We supply small workshops, schools and labs that build their own CO2 laser cutters. Many of them cut the same small part by the hundred. They want a gantry kit with two cutting heads that cut two identical parts at once, each head fed by its own laser tube. The kit covers the motion and the optics. The builder adds cabinet, bed, tubes, air, stepper drivers, controller and home switches, and sets the kit up with hand tools. It works indoors, in smoke and fine dust, several hours a day.

The kit must take the spares that our customers already hold: mirrors 25 mm across and 3 mm thick, lenses 20 mm across with 50.8 mm focal length, 6 mm air hose at 1 bar, and NEMA 23 stepper motors (47.14 mm screw square, 38.1 mm pilot, 8 mm shaft) on 3 A drivers.

| Need | Target or limit |
|---|---|
| Volume | 300 kits a year |
| Sheet that the two heads cover together | 600 x 400 mm |
| Distance between heads, set by hand | 125 to 300 mm |
| Speed | 600 mm/s across, 400 mm/s front to rear |
| Acceleration | 10 m/s² on both axes |
| Hoses and cables carried | 0.5 kg a head |
| Smallest move at 3,200 steps a motor turn | 0.02 mm or finer |
| Focus adjustment | at least 20 mm |
| Laser beam | up to 10 mm across |
| Laser tubes | 50 to 80 mm across, up to 5 kg each |
| Room for gantry and drives, without tubes and the optics beside them | 1,250 wide, 800 deep, 210 mm high |
| Mass of the kit | at most 20 kg |
| Works cost | about 900 euros |

**Design reasoning**

**What the sheet and the bay ask for**

Both heads cut the same shape, so they never need to move apart during a job. That leaves two powered axes, and a head spacing that is set at rest.

I estimate the moving gantry at 6.5 kg, plus 1 kg of hoses. At 10 m/s² that needs 75 N front to rear. The two heads with carriages and hoses come to about 2.2 kg, which needs 22 N across.

The rails follow from the travel: 432.5 mm of stroke, 135 for a trolley with its belt clamps, 24.5 for the stops and 88 for two pulley forks make 680 mm. With the rails 820 mm apart, the heads together cover 820 - 74 - 78 = 668 mm.

**Two heads on one belt**

A motor for each head would allow different parts, which nobody asked for, and would add a motor, a driver and a second belt path. I clamp both carriages to one belt. To change the spacing, the user slackens two toothed jaws on the right carriage. Each jaw backs off 1.7 mm, which opens the gap from 1.0 to 2.7 mm against a belt 2.33 mm thick over its teeth. The head then slides in steps of 3 mm, and its tension screws trim the rest.

**One guide section, used three times**

Bought profile rails would be stiffer, but three of them with their blocks weigh on a 900 euro target. I use one aluminium extrusion, 46 x 38 mm, for both tracks and the beam. Two hardened 6 mm rods lie in its sides, and each trolley or carriage runs on them with four grooved rollers. The belt runs along the top and returns inside. At 300 kits this takes 300 x (2 x 0.592 + 0.878) = 619 m a year, which pays for a die.

The beam lies on its side, so each head bolts flat to its carriage, with its nozzle 44 mm ahead of the rods. Standing upright, the beam would need a bracket reaching forward round each carriage. Its two 4 mm side walls alone give about 75,000 mm⁴. Under 22 N at mid-span they sag 22 x 820³ / (48 x 69,000 x 75,000) = 0.05 mm.

The tracks sit on box extrusions of 60 x 45 mm with 3 mm walls. Solid bars would weigh 5 kg each, half the mass limit for the pair.

**Keeping the beam square**

Driving one side only would put 75 N x 410 mm = 31 N m into the trolleys, or up to 350 N on rollers 88 mm apart. Two motors avoid that, but if one loses steps the beam racks, and the second motor costs money. One motor therefore drives a cross shaft with a belt on each side.

The half shafts are 10 mm C45. At the running limit each carries 1.1 N m over about 350 mm and twists 0.005 rad, or 0.06 mm at the belt. The two sides are nearly the same length, so they lag together. Disc couplings let the beam be squared before they are locked.

**Motors and ratios**

The long belts run on 24 teeth of 3 mm pitch, 72 mm a turn. Driven directly, 3,200 steps would give 0.0225 mm, which is too coarse. Across, 20 to 40 teeth gives 36 mm a motor turn. Front to rear, 20 to 60 gives 24 mm. Both motors then turn at 1,000 rpm at rated speed, where I count on half their holding torque.

- Front to rear: 0.75 N m x 3 / 11.46 mm = 196 N, against 75 N needed.
- Across: 0.45 N m x 2 / 11.46 mm = 79 N, against 22 N needed.

At full holding torque, each Y belt carries 196 N over seven clamped teeth, 28 N a tooth before pretension. The jaws are mild steel, because their M4 threads are only 4.2 mm long. Each long-belt pulley sits between two ball bearings, so no shaft overhangs there. On the X spindle, a collar on each side of the upper bearing fills the room up to the pulleys, so that nothing creeps along the shaft.

The X motor hangs under its plate. Standing above its pulleys it would reach about 232 mm, over the 210 mm limit. Both motors slide in to let a closed belt pass the pinion flange, and out to tighten it.

The reduction belts can't rely on the builder's cabinet, which is open during setting up, when a belt could draw in a finger. Each has a folded steel cover that goes on once the belt is tight. Four M3 screws hold it, so the belt can't be reached without a key. The X cover stands over the motor plate. The Y cover closes the reducer's rear, top and right side, and a tongue closes it under the wheel. Together they weigh 0.35 kg. The six long-belt pulleys are open between cheeks 26 mm apart and need covers too; these aren't in the model yet.

**Bringing the light to the lens**

The light axis lies 154 mm above the bench. Each beam meets a mirror on a post, one on the end of the gantry, and one in the head. Three brass adjusters of M4 x 0.5 set each mirror against sprung bolts. On the first two mirrors the adjusters span 26 mm, so a twentieth of a turn moves the spot 1.3 mm at 700 mm. Coarse M4 would move it 1.9 mm.

The lens tube slides 22 mm in the head and is locked by two thumb screws. It is round, so the air inlet can be aimed after the nozzle is tight. Each head leaves its carriage from the front with its mount, and two dowels restore its position.

**Making 300 a year**

Only the two extrusions, in 6063-T6, justify tooling. Plates and blocks are 6061-T6, laser cut or milled, which keeps them flat-sided with plain holes. Opposite bearing seats are bored in one set-up, or one sits in a turned cap, so that shafts run true. Rings, nozzles and lens tubes are turned. The chain tray, brackets and belt covers are bent from 1.5 mm steel. Motors, belts, pulleys, bearings, rollers, couplings and optics are bought.

**Leads, hoses and building order**

Each motor ends in four leads and a keyed plug. A bracket on each carriage and a tray behind the beam take the builder's cable chains.

The rods are laid into open grooves and the lips rolled over them. Carriages go onto the beam before its end blocks. The gantry slides onto the tracks from the front, and the front forks follow. The reducer is bolted down only once the half shafts have set it in line, and the heads go on after that. Mirrors and lenses come out for cleaning without taking the gantry apart.

**Check against the brief**

- Volume: met; no process needs a larger run.
- Sheet: met, 668 x 432 mm between stops, and 648 x 412 mm between home switches.
- Spacing: met, 113 to 668 mm. Wider spacing shortens the shared stroke; at 300 mm it is 368 mm.
- Speed and acceleration: forces suffice on paper; to be tested, since motor torque at speed and the masses are estimates.
- Hoses: 0.5 kg a head is included in those forces; to be tested with them.
- Smallest move: met, 0.011 mm across and 0.0075 mm front to rear.
- Focus: met, 22 mm.
- Beam: at 10 mm, not shown to stay centred over the sheet. The narrowest opening before the lens is 12 mm, so the beam must enter the head within 1 mm of its centre, which is a twenty-sixth of a turn at the second mirror. The nozzle's hole begins about 12 mm above the focus, where a 10 mm beam is still 10 x 12 / 50.8 = 2.4 mm across. A twentieth of a turn at that mirror shifts it 1.3 x 12 / 50.8 + 1.3 x 39 / 700 = 0.4 mm there, 39 mm below the lens. A 2.5 mm hole would leave 0.05 mm of room a side; the hole is 3.5 mm and leaves 0.55 mm. It has twice the area and takes more air through the elbow's 3 mm bore, so the pressure left at the nozzle is to be tested. The first mirror acts over at least 433 + 719 = 1,152 mm, where the same turn shifts the beam 2.2 mm at the entry and 0.6 mm at the hole: it clips. Setting errors and rail straightness must be summed, and both openings widened if they need it.
- Tubes: met. On 2 mm pads an 80 mm tube touches 40 + 2 = 42 mm up each slope, measured from where the two slopes would meet. The pads are 32 mm long and end 44.4 mm up; at 28 mm they would carry the tube on their upper edges. The supports lift 18 mm, so the shelf height must suit the tube. The load, 25 N on each of two supports, is small for their M6 rods.
- Room: met, 1,100 x 698 x 189 mm.
- Mass: 16.4 kg estimated; to be weighed.
- Stocked mirrors, lenses and hose: met; the seats are 25.2 and 20.25 mm wide, and the elbows take 6 mm hose to 10 bar.
- Stocked motors: the 38.1 mm pilot, 47.14 mm square and 8 mm shaft fit. Across, the fitted screws suit a flange tapped M4; one with plain holes needs longer screws and nuts. Four of each must still be added to the kit, with small washers because M4 nuts barely span the 5.1 mm holes: M4 x 16 for 5 + 5 + 0.5 + 3.2 mm of plate, flange, washer and nut.
- Smoke and dust: to be tested; the rods are open. Roller and belt life at several hours a day must be worked out.
- Hand tools: met with 2 to 4 mm hexagon keys, 7 and 10 mm spanners and pin spanners.
- Works cost: not costed; to be priced before release.

Two more weak spots stay open. The axes run open loop, so lost steps go unnoticed until the next homing; the buyer must say whether motors with encoders are needed. The end stops are bare metal, meant for a stalled motor or an overrun at homing speed. At 400 mm/s the gantry's 7.5 kg bring 0.6 J, which the stops must be proved for, or get buffers.

design.py (build123d, millimetres) builds the pieces and their assembly, and ends with product, the parts list, where each made piece names the folder of its shop programs. Its other words: bodies: what moves as one, the first standing still; joins: how the copies of a body hold; joints: a tree, each at 0 in the pose drawn; after: joints that move first; holds_by: the pair that keeps a setting, or hand, or load; stops: copies that meet at the end of a range; couples: gears, screws, belts and cables; cables: drawn only; order: each copy with the way it comes from, and how far; show: about six seconds of the product at work; stands: false if it is held, hung or bolted down; mounted: what a wall, door or bench holds; part_of: the larger machine; yearly: how many are made in a year; spec: the ratings, loads, sizes and flows of such a product; drives: what moves each axis; tools: tool points with their payload. Part 1 of 3:

FILE: design.py
"""Dual-head CO2 laser gantry kit: two side rails, a crossbeam, two cutting heads, their drives and optics."""

import math
from typing import NamedTuple

from build123d import *


# ---------------------------------------------------------------- layout
RAIL_SPAN, RAIL_L = 820, 680  # between the side rails' centres; their length
BEAM_L = 878
GANTRY_Y = 182.5  # middle of the trolleys
HEAD_X, HEAD_SPACING = -88.5, 150  # left head; from there to the right one
LIGHT_Y, LIGHT_Z, MIRROR_X = 123, 154, 510  # the light axis along the beam, and where it meets the second mirrors
REDUCER_X = 11
POSTS = [(-468, 799, -50, 200), (510, 906, -135, -135)]  # x, y, heading of mirror and of foot; they stand loose until the builder bolts them into the light paths
SUPPORTS = [(-297, 894, 1), (-185, 773, 1), (261, 890, -1), (326, 779, 1)]  # x, y and the side of the lock screws

# ---------------------------------------------------------------- fasteners and bought parts
COARSE = {3: 0.5, 4: 0.7, 5: 0.8, 6: 1.0}
CLEAR = {3: 3.4, 4: 4.5, 5: 5.5, 6: 6.6}
CAP_HEAD = {3: (5.5, 2.5), 4: (7, 3), 5: (8.5, 4)}  # ISO 4762: head, key
BUTTON_HEAD = {3: (5.7, 1.65, 2), 4: (7.6, 2.2, 2.5), 5: (9.5, 2.75, 3)}  # ISO 7380: head, height, key
NUT_D, NUT_AF, NUT_H = 4, 7, 2  # ISO 4035 M4
SET_SCREW_L = 4
LEAD_IN, PRESS, PIN_PRESS = 0.5, 0.01, 0.02  # chamfer of a fit; interference of bearing seats (M7) and of pin holes
DOWEL_D, DOWEL_L, DOWEL_IN, DOWEL_PLAY = 3, 12, 4.5, 0.02  # ISO 2338; how deep it is pressed into a blind hole, and its play in the other piece
B6900, B6800 = (10, 22, 6, 13.8), (10, 19, 5, 12.9)  # bore, outside, width, inner ring
ROLLER_D, ROLLER_W, ROLLER_HUB, ROLLER_HUB_L = 17, 5.75, 8, 8  # SG15 U-groove roller
PITCH, BELT_W, BELT_BACK, BELT_LAND, TOOTH_H = 3, 15, 0.8, 0.38, 1.15  # HTD 3M
TOOTH_ROOT, TOOTH_TIP, GROOVE_W, GROOVE_H = 1.9, 1.1, 2, 1.28
PULLEY_FACE, PULLEY_FLANGE_T, PULLEY_BOSS = 16.4, 1.2, 13.5
MOTOR_TEETH, LONG_TEETH, X_TEETH, Y_TEETH = 20, 24, 40, 60
PULLEYS = {MOTOR_TEETH: (8, 24, 21), LONG_TEETH: (10, 26, 25.8), X_TEETH: (10, 44, 22), Y_TEETH: (10, 61, 23.8)}  # bore, flange, length
X_LOOP, Y_LOOP = 77, 84  # teeth of the closed belts
MOTOR_IN, MOTOR_OUT = 6, 1.5  # a motor slides in until its belt passes over the pinion's flange, and out to tighten it
BELT_GAP = 2  # teeth that are missing between the two ends of a long belt
MOTOR_S, MOTOR_SQUARE, MOTOR_PILOT, MOTOR_FLANGE, MOTOR_REAR = 56.4, 47.14, 38.1, 5, 14  # NEMA 23
MOTOR_SHAFT, MOTOR_SHAFT_L, X_MOTOR_L, Y_MOTOR_L = 8, 28, 56, 76
LEAD_D, LEAD_PITCH, LEAD_UP, COIL_QUARTERS = 2, 2.1, 8, 15  # the leads leave the rear cap side by side
GROMMET, MOTOR_FLUTE = (12, 7, 1.5), (1, 0.6)  # wide, high, proud; wide, deep
COUPLING_D, COUPLING_L, COUPLING_HUB, COUPLING_GAP, COUPLING_SCREW, COUPLING_SLIT = 40, 50, 16, 4, (12.5, 6, 19), (13, 1.2)
PLUG, PLUG_PITCH = (13, 16, 8.5), 3.96
ELBOW_THREAD, ELBOW_THREAD_L, ELBOW_HEX, ELBOW_D, ELBOW_OUT, ELBOW_UP = 6, 5, 10, 13.5, 24, 13.5
ELBOW_WEB, ELBOW_EYE = (12.5, 10.5, 5), (9, 14.5, 3)  # up, from, thick; up, out, diameter
MIRROR_D, MIRROR_T, LENS_D, LENS_T, LENS_R = 25, 3, 20, 2.5, 71  # the lens's edge, and the radius of its convex face
O_RING_BORE, O_RING_CORD, O_RING_SQUEEZE = 17, 1.5, 0.3

# ---------------------------------------------------------------- guide module: x along the rail, y across, z up from its base
TUBE_W, TUBE_H, TUBE_WALL, TUBE_LAND = 60, 45, 3, 5
RAIL_W, RAIL_H = 46, 38
RAIL_WALL, RAIL_DECK = 4, 5.5
SHOULDER_H, NECK_W, NECK_H = 24, 34.6, 26.5
SIDE_GROOVE = (9.5, 18, 1.3)  # from, to, deep
CHANNEL_W, CHANNEL_H = 21, 36
ROD_D, ROD_SPAN, ROD_H = 6, 32, 32
ROD_GROOVE, SWAGE = 6.2, (4, 1.1, 0.8)  # the open groove as extruded; the score that is rolled in on each side of a rod: from its axis, wide, deep
SLOT_MOUTH, SLOT_LIP, SLOT_W, SLOT_H = 5.2, 1.8, 9, 7.5  # mouth and lips as slot 5 of aluminium profiles
PORT_SPAN, PORT_H, PORT_BOSS = 21, 6.5, (15, 10.5)  # screw ports
FORK_L, BLOCK_L, FORK_H, CHEEK, FORK_FLOOR, BLOCK_FLOOR, AXIS_H = 44, 46, 50, 10, 7, 14, 33
CAP_D, CAP_T, CAP_SPIGOT, CAP_CIRCLE, SEAT_EYE = 39, 3, 26, 16, 19
SHAFT_D, SHAFT_FLAT, SHAFT_FLAT_L, SHAFT_END = 10, 0.5, 10, 21  # a shaft ends this far past its pulley's middle
PLATE_H, PLATE_T = 46, 8  # underside and thickness of trolleys and carriages
ROLLER_SPAN, ECCENTRIC = 53, 0.5
BUSH_D, BUSH_HEAD, BUSH_HEAD_T, BUSH_L = 9, 14, 2.5, 7.8
SPACER_D, SPACER_NOSE = 13, 2.5
CLAMP_L, CLAMP_W, CLAMP_T, CLAMP_GAP, CLAMP_SCREWS, TENSION_SCREWS = 10, 44, 8.5, 3.5, 23, 34
CLAMP_CHANNEL = (BELT_W + 0.5, 1)  # wide, deep: it squeezes the belt's back by 15 %
JAW_TEETH, JAW_W, JAW_T, JAW_KEEL = 7, 32, 4.2, (14, 2)  # the keel runs in the rail's channel: wide, deep
JAW_TURNS, JAW_OPEN = 3, 1.7  # with its screws slackened so many turns a jaw backs off this far, and the belt's teeth pass over it
TONGUE_W, TONGUE_R, REBATE_L, REBATE_H, REBATE_R, REBATE_PLAY = 21, 3, 16, 2.5, 6.5, 0.4  # a clamp block's tongue, and its rebate under the plate
STOP_IN, STOP_OFF = 8, 5.5  # the stop screws, from a track's ends and from its middle line
HOME_AHEAD, HOME_SPAN, SIDE_HOLE_H = 10, 12, 6.3  # a home switch's seat lies this far before the stop
HOLD_DOWN, TRAY_SCREWS = (-260, -90, 90, 260), (-220, 0, 220)
TROLLEY_L, TROLLEY_IN, TROLLEY_OUT, TROLLEY_WING, TROLLEY_ROLLERS = 108, 37, 33, (76, 18), 88
CARRIAGE_L, CARRIAGE_LOW, CARRIAGE_HIGH, CARRIAGE_ROLLERS = 78, 36, 39, (60, 48)  # lower and upper pair

# ---------------------------------------------------------------- drives
X_PLATE_T, X_MOTOR_OFF, X_PULLEY_UP = 5, 10, 20.5
X_PLATE_Y, X_COVER_HALF, X_COVER_TOP, Y_COVER_Z = (-24, 99), 25.5, 35, (-35.5, 97.5)  # the plate's front and rear edges; the belt covers' outsides
REDUCER_W, REDUCER_FRONT, REDUCER_PLATE_T, REDUCER_LOW, REDUCER_HIGH = 42, 44, 7, -38, 98  # measured from the cross shaft
REDUCER_CHEEK, REDUCER_BASE, REDUCER_TOP, REDUCER_REAR, REDUCER_LEG = 8, 6, 28, 34, 8
BRACKET_T, BRACKET_HALF, BRACKET_FACE = 6, 29, -18
BAR_L, BAR_T = 18, 5
FOOT_L, FOOT_W, FOOT_T, FOOT_OFF, FOOT_GROOVE = 100, 60, 20, (-10, 10), (3, 1)
COUPLING_X = (-49, 52)

# ---------------------------------------------------------------- heads: origin where the light meets the mirror
HEAD_TALL, HEAD_LOW, HEAD_HALF, HEAD_TOP, HEAD_KNEE, HEAD_BOTTOM, HEAD_FOOT = 21, 16, 17, 16, -8, -31, 14.5
HEAD_REAR, ENTRY_D, PASSAGE_D = 19, 12, 15
SLEEVE_D, SLEEVE_END, BORE_D, BORE_END = 28, -61, 20, -17
FOCUS_SCREWS, FOCUS_UP, FOCUS_DOWN = (-43.5, -55.5), 10, 12
HOLDER_D, HOLDER_L, LENS_TUBE_L, LENS_BORE, LENS_UP = 27, 21, 64.5, 14, 11.5
LENS_THREAD, CELL_THREAD, FINE_PITCH, RING_THREAD, RING_PITCH = 21, 30, 0.75, 27, 1
NOZZLE_L, NOZZLE_CONE, NOZZLE_TIP, NOZZLE_HOLE, NOZZLE_SPIGOT, AIR_PORT, AIR_FLAT = 15, 17, 6, 3.5, 6, 7.5, 12
MOUNT_W, MOUNT_LOW, MOUNT_T = 46, 22, 3
SHEET_T, BEND_R = 1.5, 1.5
CHAIN_W, CHAIN_RUN, CHAIN_RISE, CHAIN_TOP = 20, 47, 21, 36
CLIP_AT, CHAIN_AT, CHAIN_ANCHOR = 8, 31, 20  # the holes in a bracket's top; those in the tray, from its middle
TRAY_L, TRAY_W, TRAY_LOW, TRAY_BACK, TRAY_LIP = 520, 35, 19, 28, 15

# ---------------------------------------------------------------- mirror mounts: origin on the mirror's face, z to the rear
TILT_T, TILT_GAP, MIRROR_EYE = 7, 1.5, 22
MIRROR_SEAT, RING_SPARE, RING_RUN_OUT = MIRROR_D + 0.2, 0.6, 1.15  # a ring's thread runs on past the mirror's face
HEAD_PLATE_L, HEAD_LIP = 52, 1
CELL_D, CELL_T, CELL_LIP, CELL_MOUTH, CELL_CIRCLE = 43, 10, 3, 24, 17.5
RING_T, RING_BORE, LENS_RING_T = 3.5, 18, 4
KNOB_D, ADJUSTER_PITCH, ADJUSTER_L, FOCUS_SCREW_L, KNOB_L, LOCK_NUT_T = 9, 0.5, 22, 18, 8, 4
SPRING_WIRE, SPRING_D, SPRING_COILS, SPRING_FREE, SPRING_L = 0.7, 5, 9, 16.5, 12.5
BOLT_THREAD_L = 4.8  # tapped for a sprung bolt
UPRIGHT_W, UPRIGHT_TOP, ARM_T, ARM_IN = 45, 21, 6, 444
POST_PLATE, POST_D, POST_L, POST_UP, POST_STUD, POST_OFF = 43, 10, 121.5, 1.5, 7, 10
POST_EYE = 7  # the hole in the ledge that the post stands on
POST_FOOT_D, POST_FOOT_T, POST_BOSS, POST_BOSS_H, POST_SCREWS = 38, 5, 18.5, 32, (14, 26)

# ---------------------------------------------------------------- tube supports
SUPPORT_L, SUPPORT_BODY, SUPPORT_T, SUPPORT_H, SUPPORT_EAR = 96, 68, 14, 30, 5
WHEEL_D, WHEEL_T, WHEEL_H, WINDOW_W, WINDOW_H = 22, 6, 17, 28, 6.4
PIN_D, PIN_L, PIN_SPAN, PIN_IN, LIFT_UP = 6, 40, 38, 10, 2
V_T, V_H, V_FLOOR, V_FLAT, V_UP = 12, 40, 15, 14, 47
PAD_L, PAD_T, PAD_FROM, BAND_AT, BAND = 32, 2, 2.5, 4.5, (2.2, 1.2)
STRAP_T, STRAP_CLAMP_L, STRAP_SCREWS = 1.5, 39, (7, 27)

# ---------------------------------------------------------------- sizes that follow
UP, DOWN, RIGHT, LEFT, REAR, FRONT = (0, 0, 1), (0, 0, -1), (1, 0, 0), (-1, 0, 0), (0, 1, 0), (0, -1, 0)
ON, UNDER = (Align.CENTER, Align.CENTER, Align.MIN), (Align.CENTER, Align.CENTER, Align.MAX)
BOTH, ROOT2 = (-1, 1), math.sqrt(2)
TRACK_L, GAP_HALF = RAIL_L - 2 * FORK_L, RAIL_W / 2 - CHEEK
FORK_U, BLOCK_U = (RAIL_L - FORK_L) / 2, (BEAM_L + BLOCK_L) / 2
PLATE_TOP = PLATE_H + PLATE_T
TROLLEY_Z = TUBE_H + PLATE_H
BEAM_Z = TUBE_H + PLATE_TOP + RAIL_W / 2
BEAM_Y = LIGHT_Y + HEAD_REAR + MOUNT_T + PLATE_TOP  # the beam's back
SHAFT_Y, SHAFT_Z = RAIL_L - FORK_L / 2, TUBE_H + AXIS_H
MIRROR_BACK = CELL_T - CELL_LIP + TILT_GAP  # from a mirror's face to the fixed plate
HEAD_SLOPE = (HEAD_LIP + TILT_GAP) * ROOT2  # the head's sloping face passes this far under the mirror's centre
LENS_TUBE_Z = SLEEVE_END - FOCUS_UP - HOLDER_L
SPACER_L = PLATE_H - ROD_H - ROLLER_HUB_L / 2
JAW_L = JAW_TEETH * PITCH
TRAVEL_END = TRACK_L / 2 - STOP_IN - CAP_HEAD[5][0] / 2 - (TROLLEY_L / 2 + CLAMP_GAP + CLAMP_L)  # a trolley's middle at its stop
HEAD_END = RAIL_SPAN / 2 - TROLLEY_IN - CARRIAGE_L / 2  # a carriage's


def pitch_radius(teeth):
    return teeth * PITCH / (2 * math.pi)


def centre_distance(loop, large, small):
    """Between two pulleys under a closed belt."""
    step, free = pitch_radius(large) - pitch_radius(small), loop * PITCH - (large + small) * PITCH / 2
    distance = free / 2
    for _ in range(20):
        slant = math.asin(step / distance)
        distance = (free - 2 * slant * step) / (2 * math.cos(slant))
    return distance


def polar(radius, *angles):
    return [(radius * math.cos(math.radians(a)), radius * math.sin(math.radians(a))) for a in angles]


def grid(xs, ys, zs):
    return [(x, y, z) for x in xs for y in ys for z in zs]


def pair(span):
    return (-span / 2, span / 2)


def at(point, way=UP, x=None):
    """A place whose z points along way."""
    return Plane(point, x_dir=x, z_dir=way).location


X_CENTRES, Y_CENTRES = centre_distance(X_LOOP, X_TEETH, MOTOR_TEETH), centre_distance(Y_LOOP, Y_TEETH, MOTOR_TEETH)
X_MOTOR_BACK = math.sqrt(X_CENTRES**2 - X_MOTOR_OFF**2)
BELT_H = AXIS_H + pitch_radius(LONG_TEETH)  # pitch line of a long belt's upper run
CLAMP_H, CLAMP_LAND, TENSION_H = BELT_H + BELT_BACK, BELT_BACK + BELT_LAND, PLATE_H + PLATE_T / 2
JAW_ROOM = CLAMP_H - CLAMP_LAND - JAW_T - RAIL_H  # between a shut jaw and the rail


# ================================================================ features
class Holes(NamedTuple):
    """Equal holes: their mouths, the way these look, and the diameter over depth."""

    mouths: list
    way: tuple
    d: float
    depth: float
    pitch: float = 0  # of its thread
    blind: bool = False
    fit: bool = False  # reamed or bored, with a lead-in
    counterbore: tuple = ()  # diameter, depth

    @property
    def core(self):
        return round(self.d - self.pitch, 2)

    @property
    def drilled(self):
        return self.depth + 2 * self.pitch * self.blind

    def places(self, sunk=0):
        """Where the screws' heads bear."""
        return [at(mouth, self.way) * Pos(0, 0, -sunk - (self.counterbore[1] if self.counterbore else 0)) for mouth in self.mouths]


def tapped(mouths, way, d, depth, blind=False, pitch=None):
    return Holes(mouths, way, d, depth, pitch or COARSE[d], blind)


def clearance(mouths, way, screw, depth, sunk=0):
    return Holes(mouths, way, CLEAR[screw], depth, counterbore=(math.floor(CAP_HEAD[screw][0] + 1.5), sunk) if sunk else ())


def dowel_holes(mouths, way, depth=DOWEL_IN + 1, pressed=False, blind=False):
    return Holes(mouths, way, round(DOWEL_D + (-PIN_PRESS if pressed else DOWEL_PLAY), 2), depth, blind=blind, fit=True)


def cut(*patterns):
    """Takes the holes out of the piece that is being built."""
    for holes in patterns:
        mouths = [at(mouth, holes.way) for mouth in holes.mouths]
        with Locations(*[m * Pos(0, 0, -holes.depth) for m in mouths]):
            Cylinder(holes.d / 2, holes.depth + (0 if holes.fit else 0.5), align=ON, mode=Mode.SUBTRACT)
        with Locations(*mouths):
            if holes.drilled > holes.depth:
                Cylinder(holes.core / 2, holes.drilled, align=UNDER, mode=Mode.SUBTRACT)
            if holes.counterbore:
                Cylinder(holes.counterbore[0] / 2, holes.counterbore[1], align=UNDER, mode=Mode.SUBTRACT)
            if holes.fit:
                Cone(holes.d / 2, holes.d / 2 + LEAD_IN, LEAD_IN, align=UNDER, mode=Mode.SUBTRACT)


def block(xs, ys, zs, mode=Mode.ADD):
    """A box between two values on each axis."""
    with Locations((sum(xs) / 2, sum(ys) / 2, sum(zs) / 2)):
        Box(abs(xs[1] - xs[0]), abs(ys[1] - ys[0]), abs(zs[1] - zs[0]), mode=mode)


def outline(corners, plane=Plane.XY):
    """A sketch through corners; a third value rounds that corner."""
    with BuildSketch(plane) as sketch:
        Polygon(*[c[:2] for c in corners], align=None)
        for x, y, radius in (c for c in corners if len(c) == 3):
            fillet(sketch.vertices().sort_by_distance((x, y, 0))[0], radius)
    return sketch.sketch


def turned(outside, inside=()):
    """Revolves two lists of (diameter, z) about z; both run the same way, and a solid piece has no inside."""
    inside = inside or [(0, outside[0][1]), (0, outside[-1][1])]
    revolve(outline([(d / 2, z) for d, z in [*outside, *inside[::-1]]], Plane.XZ), Axis.Z)


def slots(centres, travel, width):
    """In the sketch that is being built, along its y."""
    with Locations(*centres):
        SlotCenterToCenter(travel, width, rotation=90)


def motor_slots(places):
    """The middles of the slots in which a motor slides, and their travel."""
    return [(x, y + (MOTOR_OUT - MOTOR_IN) / 2) for x, y in places], MOTOR_IN + MOTOR_OUT


def chamfered(d, low, high, edge=LEAD_IN):
    return [(d - 2 * edge, low), (d, low + edge), (d, high - edge), (d - 2 * edge, high)]


def drill_step(large, small, z):
    """The cone that a 118 degree drill leaves below z."""
    return [(small, z - (large - small) / 2 / math.tan(math.radians(59))), (large, z)]


# ================================================================ side rails and beam
FORK_SCREWS = clearance(grid(pair(FORK_L - 10), pair(16), [FORK_FLOOR]), UP, 5, FORK_FLOOR)
FORK_DOWELS = dowel_holes(grid(pair(FORK_L - 10), [0], [0]), DOWN, pressed=True, blind=True)
TUBE_DOWELS = dowel_holes([(end * FORK_U + x, y, TUBE_H) for end in BOTH for x, y, _ in FORK_DOWELS.mouths], UP, TUBE_LAND)
TUBE_FORK_HOLES = tapped([(end * FORK_U + x, y, TUBE_H) for end in BOTH for x, y, _ in FORK_SCREWS.mouths], UP, 5, TUBE_LAND)
TUBE_TRACK_HOLES = clearance(grid(HOLD_DOWN, [0], [TUBE_H]), UP, 5, TUBE_LAND)
TUBE_ACCESS_HOLES = Holes(grid(HOLD_DOWN, [0], [0]), DOWN, 11, TUBE_WALL)
TUBE_BENCH_HOLES = clearance(grid(pair(RAIL_L - 34), pair(30), [0]), DOWN, 5, TUBE_LAND)


def tube_section():
    """A box, thickened inside to lands where screws sit."""
    half, inner, ramp = TUBE_W / 2, TUBE_W / 2 - TUBE_WALL, TUBE_LAND - TUBE_WALL
    floor = [(0, TUBE_WALL), (6.5, TUBE_WALL), (6.5 + ramp, TUBE_LAND)]
    corner = [(inner - 3 - ramp, TUBE_LAND), (inner - 3, TUBE_WALL), (inner, TUBE_WALL, 0.5)]
    with BuildSketch() as section:
        add(outline([(0, 0), (half, 0, 1), (half, TUBE_H, 1), (0, TUBE_H)]))
        add(outline([*floor, *corner, *[(y, TUBE_H - z, *r) for y, z, *r in corner[::-1]], (0, TUBE_H - TUBE_LAND)]), mode=Mode.SUBTRACT)
        mirror(about=Plane.YZ)
    return section.sketch


def make_base_tube():
    with BuildPart() as tube:
        extrude(Plane.YZ * tube_section(), RAIL_L / 2, both=True)
        cut(TUBE_FORK_HOLES, TUBE_DOWELS, TUBE_TRACK_HOLES, TUBE_ACCESS_HOLES, TUBE_BENCH_HOLES)
    return tube.part


def rail_section(rolled=True):
    """The extrusion of tracks and beam: a T-slot below, two rod grooves, a belt channel on top, and a hollow for the belt's return.
    The rods are laid into the open grooves from the side; a wheel then scores the metal beside them, which closes the lips."""
    half, neck, (low, high, deep), (boss_w, boss_h) = RAIL_W / 2, NECK_W / 2, SIDE_GROOVE, PORT_BOSS
    skin = [(0, SLOT_H), (SLOT_W / 2, SLOT_H), (SLOT_W / 2, SLOT_LIP), (SLOT_MOUTH / 2, SLOT_LIP), (SLOT_MOUTH / 2, 0), (half, 0, 0.8),
            (half, low), (half - deep, low + 1), (half - deep, high - 1), (half, high), (half, SHOULDER_H, 0.8), (neck, NECK_H),
            (neck, RAIL_H, 1), (CHANNEL_W / 2 + 1, RAIL_H), (CHANNEL_W / 2, CHANNEL_H), (0, CHANNEL_H)]
    room = [(0, boss_h), (boss_w, boss_h, 3), (boss_w, RAIL_WALL, 1), (half - RAIL_WALL, RAIL_WALL, 1), (half - RAIL_WALL, SHOULDER_H - 1.5),
            (CHANNEL_W / 2, NECK_H - 1, 1), (CHANNEL_W / 2, CHANNEL_H - RAIL_DECK, 1), (0, CHANNEL_H - RAIL_DECK)]
    with BuildSketch() as section:
        add(outline(skin))
        add(outline(room), mode=Mode.SUBTRACT)
        if rolled:
            with Locations((ROD_SPAN / 2, ROD_H)):
                Circle(ROD_D / 2, mode=Mode.SUBTRACT)
            off, wide, sunk = SWAGE
            for h in (ROD_H - off, ROD_H + off):
                add(outline([(neck, h - wide / 2), (neck, h + wide / 2), (neck - sunk, h)]), mode=Mode.SUBTRACT)
        else:
            with Locations((ROD_SPAN / 2 - ROD_D / 2 + ROD_GROOVE, ROD_H)):
                SlotCenterToCenter(ROD_GROOVE, ROD_GROOVE, mode=Mode.SUBTRACT)
        with Locations((PORT_SPAN / 2, PORT_H)):
            Circle((5 - COARSE[5]) / 2, mode=Mode.SUBTRACT)
        mirror(about=Plane.YZ)
    return section.sketch


def home_seat(roller, end, side):
    """Two M3 holes in a rail's side for the builder's home switch. The screw head of the leading roller trips it just before the stop."""
    return tapped([(end * (roller - HOME_AHEAD) + u, side * RAIL_W / 2, SIDE_HOLE_H) for u in pair(HOME_SPAN)], (0, side, 0), 3, RAIL_WALL)


TRACK_STOPS = tapped([(end * (TRACK_L / 2 - STOP_IN), end * STOP_OFF, CHANNEL_H) for end in BOTH], UP, 5, RAIL_DECK)
TRACK_HOLES = [TRACK_STOPS, *[home_seat(TRAVEL_END + TROLLEY_ROLLERS / 2, end, end) for end in BOTH]]
BEAM_PORTS = [tapped(grid([end * BEAM_L / 2], pair(PORT_SPAN), [PORT_H]), (end, 0, 0), 5, 13) for end in BOTH]
BEAM_CLIP_HOLES = tapped(grid(pair(BEAM_L - 12), [RAIL_W / 2], (6, 20.7)), REAR, 3, RAIL_WALL)  # for the builder's cable clips and earth lead
BEAM_SEAT_HOLES = tapped(grid((*pair(RAIL_SPAN - 48), *pair(RAIL_SPAN + 8)), [-RAIL_W / 2], [SIDE_HOLE_H]), FRONT, 4, RAIL_WALL)
BEAM_DOWELS = dowel_holes(grid((*pair(RAIL_SPAN - 64), *pair(BEAM_L - 12)), [-RAIL_W / 2], [SIDE_HOLE_H]), FRONT, RAIL_WALL)  # they set the trolleys square
BEAM_HOLES = [*BEAM_PORTS, BEAM_CLIP_HOLES, BEAM_SEAT_HOLES, BEAM_DOWELS, *[home_seat(HEAD_END + CARRIAGE_ROLLERS[0] / 2, end, -1) for end in BOTH]]


def make_track(rolled=True):
    with BuildPart() as track:
        extrude(Plane.YZ * rail_section(rolled), TRACK_L / 2, both=True)
        cut(*TRACK_HOLES)
    return track.part


def make_beam(rolled=True):
    with BuildPart() as beam:
        extrude(Plane.YZ * rail_section(rolled), BEAM_L / 2, both=True)
        cut(*BEAM_HOLES)
    return beam.part


def make_guide_rod(length):
    with BuildPart() as rod:
        turned(chamfered(ROD_D, *pair(length)))
    return rod.part


# ================================================================ forks, end blocks, shafts
CAP_SCREWS = clearance([(x, y, CAP_T) for x, y in polar(CAP_CIRCLE, 90, 210, 330)], UP, 3, CAP_T)
CAP_BORE = Holes([(0, RAIL_W / 2, AXIS_H)], REAR, CAP_SPIGOT, CHEEK, fit=True)
CAP_HOLES = tapped([(x, RAIL_W / 2, AXIS_H - y) for x, y, _ in CAP_SCREWS.mouths], REAR, 3, CHEEK)
FAR_SEAT = Holes([(0, -GAP_HALF, AXIS_H)], REAR, B6900[1] - PRESS, B6900[2], blind=True, fit=True)
FAR_EYE = Holes([(0, -GAP_HALF, AXIS_H)], REAR, SEAT_EYE, CHEEK)
DRIVE_SEAT = Holes([(0, RAIL_W / 2, AXIS_H)], REAR, B6900[1] - PRESS, B6900[2], blind=True, fit=True)
DRIVE_EYE = Holes([(0, RAIL_W / 2, AXIS_H)], REAR, 20.5, CHEEK)
DRIVE_FAR_SEAT = Holes([(0, -GAP_HALF, AXIS_H)], REAR, B6800[1] - PRESS, B6800[2], blind=True, fit=True)
DRIVE_FAR_EYE = Holes([(0, -GAP_HALF, AXIS_H)], REAR, 16, CHEEK)
BLOCK_CORNERS = [tapped(grid(pair(BLOCK_L - 10), [side * RAIL_W / 2], (19, 45.5)), (0, side, 0), 4, CHEEK) for side in BOTH]


def block_screws(end):
    return clearance(grid([end * BLOCK_L / 2], pair(PORT_SPAN), [PORT_H]), (end, 0, 0), 5, BLOCK_L, sunk=6)


def fork_blank(length, floor):
    block(pair(length), pair(RAIL_W), (0, FORK_H))
    block(pair(length), pair(2 * GAP_HALF), (floor, FORK_H), Mode.SUBTRACT)


def make_rail_fork():
    with BuildPart() as fork:
        fork_blank(FORK_L, FORK_FLOOR)
        cut(CAP_BORE, FAR_SEAT, FAR_EYE, CAP_HOLES, FORK_SCREWS, FORK_DOWELS)
    return fork.part


def make_idler_block():
    with BuildPart() as end:
        fork_blank(BLOCK_L, BLOCK_FLOOR)
        cut(CAP_BORE, FAR_SEAT, FAR_EYE, CAP_HOLES, *BLOCK_CORNERS, block_screws(-1))
    return end.part


def make_drive_block():
    with BuildPart() as end:
        fork_blank(BLOCK_L, BLOCK_FLOOR)
        cut(DRIVE_SEAT, DRIVE_EYE, DRIVE_FAR_SEAT, DRIVE_FAR_EYE, *BLOCK_CORNERS, block_screws(1))
    return end.part


CAP_FIT, CAP_SEAT = CAP_SPIGOT - 0.04, B6900[1] - PRESS
CAP_OUTSIDE = [(CAP_FIT - 2 * LEAD_IN, -CHEEK), (CAP_FIT, LEAD_IN - CHEEK), (CAP_FIT, 0), (CAP_D, 0), (CAP_D, CAP_T)]
CAP_INSIDE = [(CAP_SEAT + 2 * LEAD_IN, -CHEEK), (CAP_SEAT, LEAD_IN - CHEEK), (CAP_SEAT, B6900[2] - CHEEK), (SEAT_EYE, B6900[2] - CHEEK), (SEAT_EYE, CAP_T)]


def make_bearing_cap():
    with BuildPart() as cap:
        turned(CAP_OUTSIDE, CAP_INSIDE)
        cut(CAP_SCREWS)
    return cap.part


# Each shaft: its length, and where its pulleys sit, from the end at z = 0.
Y_PULLEY_X = -REDUCER_W / 2 + REDUCER_CHEEK + PULLEYS[Y_TEETH][2] / 2 + 0.1
SPINDLE_ENDS = (COUPLING_X[0] + COUPLING_L / 2 - COUPLING_HUB, COUPLING_X[1] - COUPLING_L / 2 + COUPLING_HUB)
X_PULLEY_H = RAIL_W / 2 + X_PULLEY_UP
IDLER_AXLE = (2 * SHAFT_END, [SHAFT_END])
X_SPINDLE = (SHAFT_END + X_PULLEY_H + PULLEYS[X_TEETH][2] / 2, [SHAFT_END, SHAFT_END + X_PULLEY_H])
Y_SPINDLE = (SPINDLE_ENDS[1] - SPINDLE_ENDS[0], [Y_PULLEY_X - SPINDLE_ENDS[0]])
HALF_SHAFTS = [(RAIL_SPAN / 2 + SHAFT_END - side * (REDUCER_X + x) - COUPLING_L / 2 + COUPLING_HUB, [SHAFT_END]) for side, x in zip(BOTH, COUPLING_X)]


def make_shaft(length, pulleys):
    with BuildPart() as shaft:
        turned(chamfered(SHAFT_D, 0, length))
        for z in pulleys:  # flats for the set screws
            block((SHAFT_D / 2 - SHAFT_FLAT, SHAFT_D), pair(SHAFT_D), (z - SHAFT_FLAT_L / 2, z + SHAFT_FLAT_L / 2), Mode.SUBTRACT)
    return shaft.part


COLLAR_L, COLLAR_EDGE = CHEEK - B6900[2], 0.3
COLLAR_OUTSIDE, COLLAR_INSIDE = chamfered(PULLEY_BOSS, 0, COLLAR_L, COLLAR_EDGE), [(SHAFT_D + 0.2, 0), (SHAFT_D + 0.2, COLLAR_L)]


def make_spindle_collar():
    with BuildPart() as collar:
        turned(COLLAR_OUTSIDE, COLLAR_INSIDE)
    return collar.part


PULLEY_COLLAR_L = X_PULLEY_UP - PULLEYS[X_TEETH][2] / 2 - 0.1  # from the upper bearing to the pulley over the motor plate


def make_pulley_collar():
    with BuildPart() as collar:
        turned(chamfered(PULLEY_BOSS, 0, PULLEY_COLLAR_L, COLLAR_EDGE), [(SHAFT_D + 0.2, 0), (SHAFT_D + 0.2, PULLEY_COLLAR_L)])
    return collar.part


# ================================================================ trolleys and carriages: z = 0 is the underside, which faces the rail
def bush_seats(xs, y):
    return Holes(grid(xs, [y], [PLATE_T]), UP, BUSH_D, PLATE_T, fit=True, counterbore=(BUSH_HEAD + 0.2, BUSH_HEAD_T))


def tension_holes(length):
    return [tapped(grid([end * length / 2], pair(TENSION_SCREWS), [PLATE_T / 2]), (end, 0, 0), 4, 9, blind=True) for end in BOTH]


def rebate(length, end):
    """The wall round a clamp block's tongue, from one end of a plate."""
    edge, inner, half = end * length / 2, end * (length / 2 - REBATE_L), (TONGUE_W + REBATE_PLAY) / 2
    return [(edge, -half), (inner, -half, REBATE_R), (inner, half, REBATE_R), (edge, half)]


def clamp_seats(length):
    """Takes the rebates and the tension screws' holes out of the plate that is being built."""
    for end in BOTH:
        extrude(outline(rebate(length, end)), REBATE_H, dir=UP, mode=Mode.SUBTRACT)
    cut(*tension_holes(length))


ARM_SCREWS = [(454, 140), (474, 140)]  # on the right, in the kit's own x and y


def trolley_outline(out):
    """out: +1 if the outboard side is +y."""
    half, (reach, back) = TROLLEY_L / 2, TROLLEY_WING
    corners = [(-half, -TROLLEY_IN), (half, -TROLLEY_IN), (half, TROLLEY_OUT), (back, TROLLEY_OUT, 6), (back, reach), (-half, reach)]
    return [(x, out * y, *r) for x, y, *r in corners]


def trolley_holes(out):
    def under(points):
        return [(y - GANTRY_Y, out * (x - RAIL_SPAN / 2), 0) for x, y in points]

    seats = [(BLOCK_U + u, BEAM_Y - h) for u, _, h in BLOCK_CORNERS[0].mouths] + [(u, BEAM_Y - h) for u, _, h in BEAM_SEAT_HOLES.mouths if u > 0]
    return {"bushes": bush_seats(pair(TROLLEY_ROLLERS), -out * ROLLER_SPAN / 2),
            "rollers": tapped(grid(pair(TROLLEY_ROLLERS), [out * ROLLER_SPAN / 2], [PLATE_T]), UP, 5, PLATE_T),
            "beam": clearance(under(seats), DOWN, 4, PLATE_T, sunk=4.5),
            "dowels": dowel_holes([(x, y, PLATE_T) for x, y, _ in under((u, BEAM_Y - h) for u, _, h in BEAM_DOWELS.mouths if u > 0)], UP, PLATE_T, pressed=True),
            "arm": tapped(under(ARM_SCREWS), DOWN, 4, PLATE_T)}


def make_trolley_plate(out):
    with BuildPart() as plate:
        extrude(outline(trolley_outline(out)), PLATE_T, dir=UP)
        cut(*trolley_holes(out).values())
        clamp_seats(TROLLEY_L)
    return plate.part


HEAD_SCREWS = [(x, -24) for x in pair(18)]  # x and z in the head
HEAD_DOWELS = {hand: [(0, -27), (-hand * 13, 2)] for hand in BOTH}  # they pass through the mount into the carriage, and set the head plumb
MOUNT_SCREWS = clearance(grid(pair(39), (-17, 7), [MOUNT_T]), UP, 3, MOUNT_T)  # all four stand clear of the head, which comes off with its mount
MOUNT_DOWELS = dowel_holes([(x, LIGHT_Z - BEAM_Z + z, MOUNT_T) for x, z in sorted({*HEAD_DOWELS[-1], *HEAD_DOWELS[1]})], UP, MOUNT_T)
MOUNT_HEAD_HOLES = clearance([(x, LIGHT_Z - BEAM_Z + z, MOUNT_T) for x, z in HEAD_SCREWS], UP, 4, MOUNT_T)
CARRIAGE_HOLES = {"bushes": bush_seats(pair(CARRIAGE_ROLLERS[0]), -ROLLER_SPAN / 2),
                  "rollers": tapped(grid(pair(CARRIAGE_ROLLERS[1]), [ROLLER_SPAN / 2], [PLATE_T]), UP, 5, PLATE_T),
                  "mount": tapped([(x, y, PLATE_T) for x, y, _ in MOUNT_SCREWS.mouths], UP, 3, PLATE_T),
                  "dowels": dowel_holes([(x, y, PLATE_T) for x, y, _ in MOUNT_DOWELS.mouths], UP, PLATE_T),
                  "head": Holes([(x, y, PLATE_T) for x, y, _ in MOUNT_HEAD_HOLES.mouths], UP, CAP_HEAD[4][0] + 1, PLATE_T),  # room for two screw heads
                  "bracket": tapped(grid(pair(10), [CARRIAGE_HIGH], [PLATE_T / 2]), REAR, 3, 8, blind=True)}


def make_carriage_plate():
    with BuildPart() as plate:
        block(pair(CARRIAGE_L), (-CARRIAGE_LOW, CARRIAGE_HIGH), (0, PLATE_T))
        cut(*CARRIAGE_HOLES.values())
        clamp_seats(CARRIAGE_L)
    return plate.part


BUSH_FIT = BUSH_D - 0.05
BUSH_OUTSIDE = [(BUSH_FIT - 0.8, -BUSH_L), (BUSH_FIT, 0.4 - BUSH_L), (BUSH_FIT, -BUSH_HEAD_T), (BUSH_HEAD, -BUSH_HEAD_T), (BUSH_HEAD, 0)]
BUSH_THREAD = tapped([(ECCENTRIC, 0, 0)], UP, 5, BUSH_L)
BUSH_SPANNER = Holes([(x, y, 0) for x, y in polar(5.2, 45, 135, 225, 315)], UP, 2, 1.3, blind=True)


def make_eccentric_bush():
    with BuildPart() as bush:
        turned(BUSH_OUTSIDE)
        cut(BUSH_THREAD, BUSH_SPANNER)
    return bush.part


SPACER_OUTSIDE = [(ROLLER_HUB, 0), (SPACER_D, SPACER_NOSE), (SPACER_D, SPACER_L)]
SPACER_INSIDE = [(5.1, 0), (5.1, SPACER_L)]


def make_roller_spacer():
    with BuildPart() as spacer:
        turned(SPACER_OUTSIDE, SPACER_INSIDE)
    return spacer.part


CLAMP_JAW_HOLES = clearance(grid([0], pair(CLAMP_SCREWS), [CLAMP_T]), UP, 4, CLAMP_T + CLAMP_LAND)
CLAMP_TENSION_HOLES = clearance(grid([CLAMP_L / 2], pair(TENSION_SCREWS), [TENSION_H - CLAMP_H]), RIGHT, 4, CLAMP_L)
TONGUE_END, TONGUE_TOP = CLAMP_L / 2 - JAW_L, PLATE_H + REBATE_H - CLAMP_H
TONGUE_WALLS = [[(-CLAMP_L / 2, side * CLAMP_W / 2), (-CLAMP_L / 2, side * TONGUE_W / 2, TONGUE_R), (TONGUE_END, side * TONGUE_W / 2)] for side in BOTH]
CLAMP_OUTLINE = [(CLAMP_L / 2, CLAMP_W / 2), *TONGUE_WALLS[1], *TONGUE_WALLS[0][::-1], (CLAMP_L / 2, -CLAMP_W / 2)]
JAW_HOLES = tapped(grid([(JAW_L - CLAMP_L) / 2], pair(CLAMP_SCREWS), [-JAW_T]), DOWN, 4, JAW_T)
JAW_GROOVES = [((k - (JAW_TEETH - 1) / 2) * PITCH, 0) for k in range(JAW_TEETH)]


def make_clamp_block():
    """The jaw is drawn against the lands beside the belt. The tongue backs the belt over all the jaw's teeth,
    and bears on the floor of its rebate when the jaw meets a stop, which spares the tension screws."""
    with BuildPart() as clamp:
        extrude(outline(CLAMP_OUTLINE, Plane.XY.offset(-CLAMP_LAND)), CLAMP_LAND + CLAMP_T, dir=UP)
        block((TONGUE_END, -CLAMP_L / 2), pair(CLAMP_W), (TONGUE_TOP, CLAMP_T), Mode.SUBTRACT)
        block((TONGUE_END, CLAMP_L / 2), pair(CLAMP_CHANNEL[0]), (-CLAMP_LAND, CLAMP_CHANNEL[1] - CLAMP_LAND), Mode.SUBTRACT)
        cut(CLAMP_JAW_HOLES, CLAMP_TENSION_HOLES)
    return clamp.part


def make_clamp_jaw():
    """Of steel, for its short threads. The grooves take the teeth of an HTD 3M belt, and end short of the screws; the keel meets the track's stop."""
    with BuildPart() as jaw:
        block(pair(JAW_L), pair(JAW_W), (-JAW_T, 0))
        block(pair(JAW_L), pair(JAW_KEEL[0]), (-JAW_T - JAW_KEEL[1], -JAW_T))
        with BuildSketch():
            with Locations(*JAW_GROOVES):
                SlotCenterToCenter(BELT_W, GROOVE_W, rotation=90)
        extrude(amount=-GROOVE_H, mode=Mode.SUBTRACT)
        cut(JAW_HOLES)
    return jaw.part


# ================================================================ X drive: origin on the spindle, on top of the drive block
X_PLATE_OUTLINE = [(-BLOCK_L / 2, X_PLATE_Y[0]), (BLOCK_L / 2, X_PLATE_Y[0]), (25, 27, 8), (X_MOTOR_OFF + 28.5, 36),
                   (X_MOTOR_OFF + 28.5, X_PLATE_Y[1]), (X_MOTOR_OFF - 28.5, X_PLATE_Y[1]), (-BLOCK_L / 2, AXIS_H)]
X_PLATE_PILOT, PILOT_SLOT_W = (X_MOTOR_OFF, X_MOTOR_BACK), MOTOR_PILOT + 0.2  # NEMA 23; the slot guides the motor's pilot
X_MOTOR_SCREWS = [(X_MOTOR_OFF + x, X_MOTOR_BACK + y) for x in pair(MOTOR_SQUARE) for y in pair(MOTOR_SQUARE)]  # clear of belt and pulleys
X_PLATE_EYE = Holes([(0, 0, X_PLATE_T)], UP, SEAT_EYE, X_PLATE_T)
X_PLATE_SCREWS = clearance([(u, AXIS_H - h, X_PLATE_T) for u, _, h in BLOCK_CORNERS[1].mouths], UP, 4, X_PLATE_T)
X_COVER_SEATS = [tapped([(x, y, X_PLATE_T / 2) for x in xs], (0, side, 0), 3, 7, blind=True) for side, y, xs in zip(BOTH, X_PLATE_Y, ((-9, 9), (0, 17)))]


def make_x_motor_plate():
    """The plate stays fast on the drive block; the motor slides under it to take the belt and to tighten it."""
    with BuildPart() as plate:
        extrude(outline(X_PLATE_OUTLINE), X_PLATE_T, dir=UP)
        with BuildSketch():
            slots(*motor_slots([X_PLATE_PILOT]), PILOT_SLOT_W)
        extrude(amount=X_PLATE_T, mode=Mode.SUBTRACT)
        chamfer(plate.faces().sort_by(Axis.Z)[0].inner_wires()[0].edges(), LEAD_IN)
        with BuildSketch():
            slots(*motor_slots(X_MOTOR_SCREWS), CLEAR[4])
        extrude(amount=X_PLATE_T, mode=Mode.SUBTRACT)
        cut(X_PLATE_SCREWS, X_PLATE_EYE, *X_COVER_SEATS)
    return plate.part


# ================================================================ Y reducer: origin on the cross shaft, in the middle of the housing
REDUCER_BACK = REDUCER_PLATE_T - REDUCER_FRONT  # the plate's rear face
FOOT_TOP = FOOT_T - SHAFT_Z
REDUCER_SCREWS, REDUCER_SLOT = [(x, 21) for x in pair(20)], 4  # x and z; the belt draws the upper ends of their slots onto them
BRACKET_SCREWS = [(-3, 76), (11, 76), (11, 47)]  # x and z; in slots, so that the motor can rise
BRACKET_SLOTS, REDUCER_SLOTS = motor_slots(BRACKET_SCREWS), ([(x, z - REDUCER_SLOT / 2) for x, z in REDUCER_SCREWS], REDUCER_SLOT)
SUNK_W, SUNK = CAP_HEAD[4][0] + 1, 4.2  # the slots of their heads
BAR_SCREWS = clearance(grid(pair(26), [REDUCER_PLATE_T / 2 - REDUCER_FRONT], [REDUCER_HIGH + BAR_T]), UP, 3, BAR_T)
BAR_TENSION = clearance([(0, REDUCER_BACK + BRACKET_T / 2, REDUCER_HIGH + BAR_T)], UP, 3, BAR_T)
REDUCER_BAR_HOLES = tapped([(x, y, REDUCER_HIGH) for x, y, _ in BAR_SCREWS.mouths], UP, 3, 8.5, blind=True)


def make_reducer_plate():
    with BuildPart() as plate:
        block(pair(REDUCER_W), (-REDUCER_FRONT, REDUCER_BACK), (REDUCER_LOW, REDUCER_HIGH))
        for width, depth in ((CLEAR[4], REDUCER_PLATE_T), (SUNK_W, SUNK)):
            with BuildSketch(Plane.XZ.offset(REDUCER_FRONT)):
                slots(*BRACKET_SLOTS, width)
                slots(*REDUCER_SLOTS, width)
            extrude(amount=-depth, mode=Mode.SUBTRACT)
        cut(REDUCER_BAR_HOLES)
    return plate.part


REDUCER_GAP = REDUCER_W / 2 - REDUCER_CHEEK
REDUCER_OUTLINE = [(REDUCER_BACK, REDUCER_LOW), (REDUCER_LEG, REDUCER_LOW, 9), (REDUCER_LEG, FOOT_TOP), (REDUCER_REAR, FOOT_TOP),
                   (REDUCER_REAR, REDUCER_TOP, 3), (REDUCER_BACK, REDUCER_TOP)]  # y and z
REDUCER_BORE = Holes([(REDUCER_W / 2, 0, 0)], RIGHT, CAP_SPIGOT, REDUCER_CHEEK, fit=True)
REDUCER_SEAT = Holes([(-REDUCER_GAP, 0, 0)], RIGHT, B6900[1] - PRESS, B6900[2], blind=True, fit=True)
REDUCER_EYE = Holes([(-REDUCER_GAP, 0, 0)], RIGHT, SEAT_EYE, REDUCER_CHEEK)
REDUCER_CAP_HOLES = tapped([(REDUCER_W / 2, x, y) for x, y, _ in CAP_SCREWS.mouths], RIGHT, 3, REDUCER_CHEEK)
REDUCER_PLATE_HOLES = tapped([(x, REDUCER_BACK, z) for x, z in REDUCER_SCREWS], FRONT, 4, REDUCER_BASE)
REDUCER_FOOT_HOLES = tapped(grid(pair(REDUCER_W - REDUCER_CHEEK), (REDUCER_LEG + 6, REDUCER_REAR - 6), [FOOT_TOP]), DOWN, 4, 10, blind=True)
REDUCER_COVER_HOLES = tapped(grid(pair(REDUCER_W - REDUCER_CHEEK), [REDUCER_REAR], (-28, 18)), REAR, 3, 7, blind=True)


def make_reducer_block():
    with BuildPart() as housing:
        extrude(outline(REDUCER_OUTLINE, Plane.YZ), REDUCER_W / 2, both=True)
        block(pair(2 * REDUCER_GAP), (REDUCER_BACK + REDUCER_BASE, REDUCER_REAR), (FOOT_TOP, REDUCER_TOP), Mode.SUBTRACT)
        cut(REDUCER_BORE, REDUCER_SEAT, REDUCER_EYE, REDUCER_CAP_HOLES, REDUCER_PLATE_HOLES, REDUCER_FOOT_HOLES, REDUCER_COVER_HOLES)
    return housing.part


BRACKET_Z = (Y_CENTRES - BRACKET_HALF, Y_CENTRES + BRACKET_HALF)
BRACKET_PILOT = Holes([(BRACKET_FACE, 0, Y_CENTRES)], LEFT, MOTOR_PILOT + 0.1, BRACKET_T, fit=True)  # NEMA 23
BRACKET_MOTOR_HOLES = tapped([(x, y, Y_CENTRES + z) for x, y, z in grid([BRACKET_FACE], pair(MOTOR_SQUARE), pair(MOTOR_SQUARE))], LEFT, 5, BRACKET_T)
BRACKET_FOOT_HOLES = tapped([(x, REDUCER_BACK, z) for x, z in BRACKET_SCREWS], FRONT, 4, BRACKET_T)
BRACKET_TENSION_HOLE = tapped([(0, BAR_TENSION.mouths[0][1], BRACKET_Z[1])], UP, 3, 12, blind=True)


def make_motor_bracket():
    with BuildPart() as bracket:
        block((BRACKET_FACE, BRACKET_FACE + BRACKET_T), (REDUCER_BACK, BRACKET_HALF), BRACKET_Z)
        block(pair(-2 * BRACKET_FACE), (REDUCER_BACK, REDUCER_BACK + BRACKET_T), BRACKET_Z)
        cut(BRACKET_PILOT, BRACKET_MOTOR_HOLES, BRACKET_FOOT_HOLES, BRACKET_TENSION_HOLE)
    return bracket.part


def make_tension_bar():
    with BuildPart() as bar:
        block(pair(REDUCER_W), (-REDUCER_FRONT, BAR_L - REDUCER_FRONT), (REDUCER_HIGH, REDUCER_HIGH + BAR_T))
        cut(BAR_SCREWS, BAR_TENSION)
    return bar.part


FOOT_X, FOOT_Y = [FOOT_OFF[0] + x for x in pair(FOOT_L)], [FOOT_OFF[1] + y for y in pair(FOOT_W)]
FOOT_GROOVES = (FOOT_Y[0] + 9, FOOT_Y[0] + 25)
FOOT_SCREWS = clearance([(x, y, -SHAFT_Z) for x, y, _ in REDUCER_FOOT_HOLES.mouths], DOWN, 4, FOOT_T, sunk=8)
# Two M6 come up through wide holes in the builder's frame, and are tightened once the half shafts have set the reducer in line.
FOOT_BENCH_HOLES = tapped(grid((FOOT_X[0] + 10, FOOT_X[1] - 10), [FOOT_OFF[1]], [-SHAFT_Z]), DOWN, 6, 12, blind=True)


def make_reducer_foot():
    with BuildPart() as foot:
        block(FOOT_X, FOOT_Y, (-SHAFT_Z, FOOT_TOP))
        for y in FOOT_GROOVES:
            block(FOOT_X, (y - FOOT_GROOVE[0] / 2, y + FOOT_GROOVE[0] / 2), (FOOT_TOP - FOOT_GROOVE[1], FOOT_TOP), Mode.SUBTRACT)
        cut(FOOT_SCREWS, FOOT_BENCH_HOLES)
    return foot.part


# ================================================================ cutting heads: hand is +1 where the light comes from -x
HEAD_ADJUSTERS, HEAD_BOLTS = [(-18, -13), (-18, 13), (19.5, 0)], [(9.5, -14), (9.5, 14), (-19, 0)]  # down the slope, and across


def head_outline(hand):
    corners = [(-HEAD_FOOT, HEAD_BOTTOM), (HEAD_LOW, HEAD_BOTTOM), (HEAD_LOW, -HEAD_LOW - HEAD_SLOPE),
               (-HEAD_TOP - HEAD_SLOPE, HEAD_TOP), (-HEAD_TALL, HEAD_TOP), (-HEAD_TALL, HEAD_KNEE)]
    return [(hand * x, z) for x, z in corners]


def head_holes(hand):
    return {"bore": Holes([(0, 0, SLEEVE_END)], DOWN, BORE_D, BORE_END - SLEEVE_END, blind=True, fit=True),
            "passage": Holes([(0, 0, SLEEVE_END)], DOWN, PASSAGE_D, PASSAGE_D / 2 - SLEEVE_END - 2),
            "entry": Holes([(-hand * HEAD_TALL, 0, 0)], (-hand, 0, 0), ENTRY_D, HEAD_TALL + ENTRY_D / 2 - 2),
            "focus": tapped(grid([0], [-SLEEVE_D / 2], FOCUS_SCREWS), FRONT, 4, (SLEEVE_D - BORE_D) / 2 + 1, pitch=ADJUSTER_PITCH),
            "rear": tapped([(x, HEAD_REAR, z) for x, z in HEAD_SCREWS], REAR, 4, 8.5, blind=True),
            "dowels": dowel_holes([(x, HEAD_REAR, z) for x, z in HEAD_DOWELS[hand]], REAR, pressed=True, blind=True),
            "bolts": tapped([(hand * (s / ROOT2 - HEAD_SLOPE / 2), t, -s / ROOT2 - HEAD_SLOPE / 2) for s, t in HEAD_BOLTS], (hand / ROOT2, 0, 1 / ROOT2), 3, BOLT_THREAD_L, blind=True)}

def make_head_body(hand):
    with BuildPart() as head:
        extrude(outline(head_outline(hand), Plane.XZ.offset(HEAD_HALF)), HEAD_HALF + HEAD_REAR, dir=REAR)
        with Locations((0, 0, SLEEVE_END)):
            Cylinder(SLEEVE_D / 2, HEAD_BOTTOM - SLEEVE_END, align=ON)
        cut(*head_holes(hand).values())
    return head.part


def make_head_mount():
    with BuildPart() as mount:
        block(pair(MOUNT_W), (-MOUNT_LOW, CARRIAGE_HIGH), (0, MOUNT_T))
        cut(MOUNT_SCREWS, MOUNT_HEAD_HOLES, MOUNT_DOWELS)
    return mount.part


def tilt_holes(adjusters, bolts, top):
    return [tapped([(x, y, top) for x, y in adjusters], UP, 4, TILT_T, pitch=ADJUSTER_PITCH), clearance([(x, y, top) for x, y in bolts], UP, 3, TILT_T)]


HEAD_PLATE_TOP = TILT_T - HEAD_LIP
HEAD_PLATE_HOLES = tilt_holes(HEAD_ADJUSTERS, HEAD_BOLTS, HEAD_PLATE_TOP)
HEAD_PLATE_THREAD = tapped([(0, 0, HEAD_PLATE_TOP)], UP, RING_THREAD, HEAD_PLATE_TOP - MIRROR_T + RING_SPARE, blind=True, pitch=RING_PITCH)
HEAD_PLATE_SEAT = Holes([(0, 0, HEAD_PLATE_TOP)], UP, MIRROR_SEAT, HEAD_PLATE_TOP, blind=True)  # takes a 25 mm mirror
HEAD_PLATE_EYE = Holes([(0, 0, HEAD_PLATE_TOP)], UP, MIRROR_EYE, TILT_T)


def make_head_mirror_plate():
    with BuildPart() as plate:
        block(pair(HEAD_PLATE_L), pair(2 * HEAD_HALF), (-HEAD_LIP, HEAD_PLATE_TOP))
        cut(HEAD_PLATE_THREAD, HEAD_PLATE_SEAT, HEAD_PLATE_EYE, *HEAD_PLATE_HOLES)
    return plate.part


def lens_height(radius):
    """Of its convex face above the flat one."""
    return LENS_T + math.sqrt(LENS_R**2 - radius**2) - math.sqrt(LENS_R**2 - (LENS_D / 2) ** 2)


# The ring carries the lens on its flat face. An O-ring between the convex face and the seat keeps it pressed, and seals the air.
O_RING_R = (O_RING_BORE + O_RING_CORD) / 2
LENS_SEAT = round(LENS_UP + lens_height(O_RING_R) + O_RING_CORD - O_RING_SQUEEZE, 1)
LENS_FIT, LENS_CORE, LENS_THREAD_L = BORE_D - 0.06, LENS_THREAD - FINE_PITCH, LENS_UP + 1
LENS_TUBE_OUTSIDE = [*chamfered(HOLDER_D, 0, HOLDER_L), (LENS_FIT, HOLDER_L), (LENS_FIT, LENS_TUBE_L - LEAD_IN), (LENS_FIT - 2 * LEAD_IN, LENS_TUBE_L)]
LENS_TUBE_INSIDE = [(LENS_THREAD, 0), (LENS_THREAD, LENS_THREAD_L), (LENS_CORE, LENS_THREAD_L), (LENS_CORE, LENS_SEAT), (LENS_BORE, LENS_SEAT), (LENS_BORE, LENS_TUBE_L)]


def make_lens_tube():
    """Round, so that it turns in its sleeve: the nozzle is screwed home, and the tube is then turned to aim the air inlet."""
    with BuildPart() as tube:
        turned(LENS_TUBE_OUTSIDE, LENS_TUBE_INSIDE)
    return tube.part


NOZZLE_END, NOZZLE_RELIEF = -NOZZLE_L - NOZZLE_CONE, (LENS_THREAD - 1.4, 2)
NOZZLE_OUTSIDE = [(NOZZLE_TIP, NOZZLE_END), (HOLDER_D, -NOZZLE_L), (HOLDER_D, -LEAD_IN), (HOLDER_D - 2 * LEAD_IN, 0), (NOZZLE_RELIEF[0], 0), NOZZLE_RELIEF,
                  (LENS_THREAD, NOZZLE_RELIEF[1]), (LENS_THREAD, NOZZLE_SPIGOT - LEAD_IN), (LENS_THREAD - 2 * LEAD_IN, NOZZLE_SPIGOT)]
NOZZLE_DRILLS = [(LENS_BORE, -NOZZLE_L), (8, -NOZZLE_L - 10)]  # diameter and the end of it
NOZZLE_INSIDE = [(NOZZLE_HOLE, NOZZLE_END), *drill_step(8, NOZZLE_HOLE, NOZZLE_DRILLS[1][1]), *drill_step(LENS_BORE, 8, NOZZLE_DRILLS[0][1]), (LENS_BORE, NOZZLE_SPIGOT)]
NOZZLE_PORT = tapped([(AIR_FLAT, 0, -AIR_PORT)], RIGHT, ELBOW_THREAD, AIR_FLAT - LENS_BORE / 2 + 1)


def make_nozzle():
    with BuildPart() as nozzle:
        turned(NOZZLE_OUTSIDE, NOZZLE_INSIDE)
        block((AIR_FLAT, HOLDER_D), pair(HOLDER_D), (NOZZLE_END, 0), Mode.SUBTRACT)  # the elbow seals on this flat
        cut(NOZZLE_PORT)
    return nozzle.part


def ring_profile(thread, pitch, bore, mouth, thickness):
    """It presses with the face z = 0; a wider mouth opens at 45 degrees."""
    return chamfered(thread, 0, thickness, 0.4), [(bore, 0), *[(bore, thickness - (mouth - bore) / 2)] * (mouth > bore), (mouth, thickness)]


def ring_spanner(thread, pitch, bore, mouth, thickness):
    return Holes(grid(pair((thread + mouth - pitch) / 2), [0], [thickness]), UP, 1.2, 1.8, blind=True)


MIRROR_RING, LENS_RING = (RING_THREAD, RING_PITCH, RING_BORE, RING_BORE, RING_T), (LENS_THREAD, FINE_PITCH, LENS_BORE, LENS_BORE, LENS_RING_T)
CELL_RING = (CELL_THREAD, FINE_PITCH, MIRROR_EYE, CELL_MOUTH, CELL_LIP)  # at 45 degrees it passes a beam of 12


def make_ring(*sizes):
    with BuildPart() as ring:
        turned(*ring_profile(*sizes))
        cut(ring_spanner(*sizes))
    return ring.part


def thumb_screw_profile(length):
    return [(3.2, 0), (4, 0.4), (4, length - 1.5), (3.2, length - 1.5), (3.2, length), *chamfered(KNOB_D, length, length + KNOB_L)]


def make_thumb_screw(length):
    """Brass, M4 x 0.5, with a knurled knob; the tip is at z = 0."""
    with BuildPart() as screw:
        turned(thumb_screw_profile(length))
    return screw.part


LOCK_NUT_PROFILE = chamfered(KNOB_D, 0, LOCK_NUT_T), [(4, 0), (4, LOCK_NUT_T)]


def make_lock_nut():
    with BuildPart() as nut:
        turned(*LOCK_NUT_PROFILE)
    return nut.part


def make_mirror_spring():
    with BuildPart() as spring:
        turned([(SPRING_D, 0), (SPRING_D, SPRING_L)], [(SPRING_D - 2 * SPRING_WIRE, 0), (SPRING_D - 2 * SPRING_WIRE, SPRING_L)])
    return spring.part


BEND_OUT = BEND_R + SHEET_T
CHAIN_FOOT_HOLES = clearance([(x, PLATE_T / 2, SHEET_T) for x, _, _ in CARRIAGE_HOLES["bracket"].mouths], UP, 3, SHEET_T)
CHAIN_HOLES = Holes([(0, CHAIN_RUN + y, CHAIN_RISE + SHEET_T) for y in (CLIP_AT, CHAIN_AT)], UP, 4, SHEET_T)
CHAIN_HOSE_HOLE = Holes([(0, CHAIN_RUN - 9, SHEET_T)], UP, 3, SHEET_T)
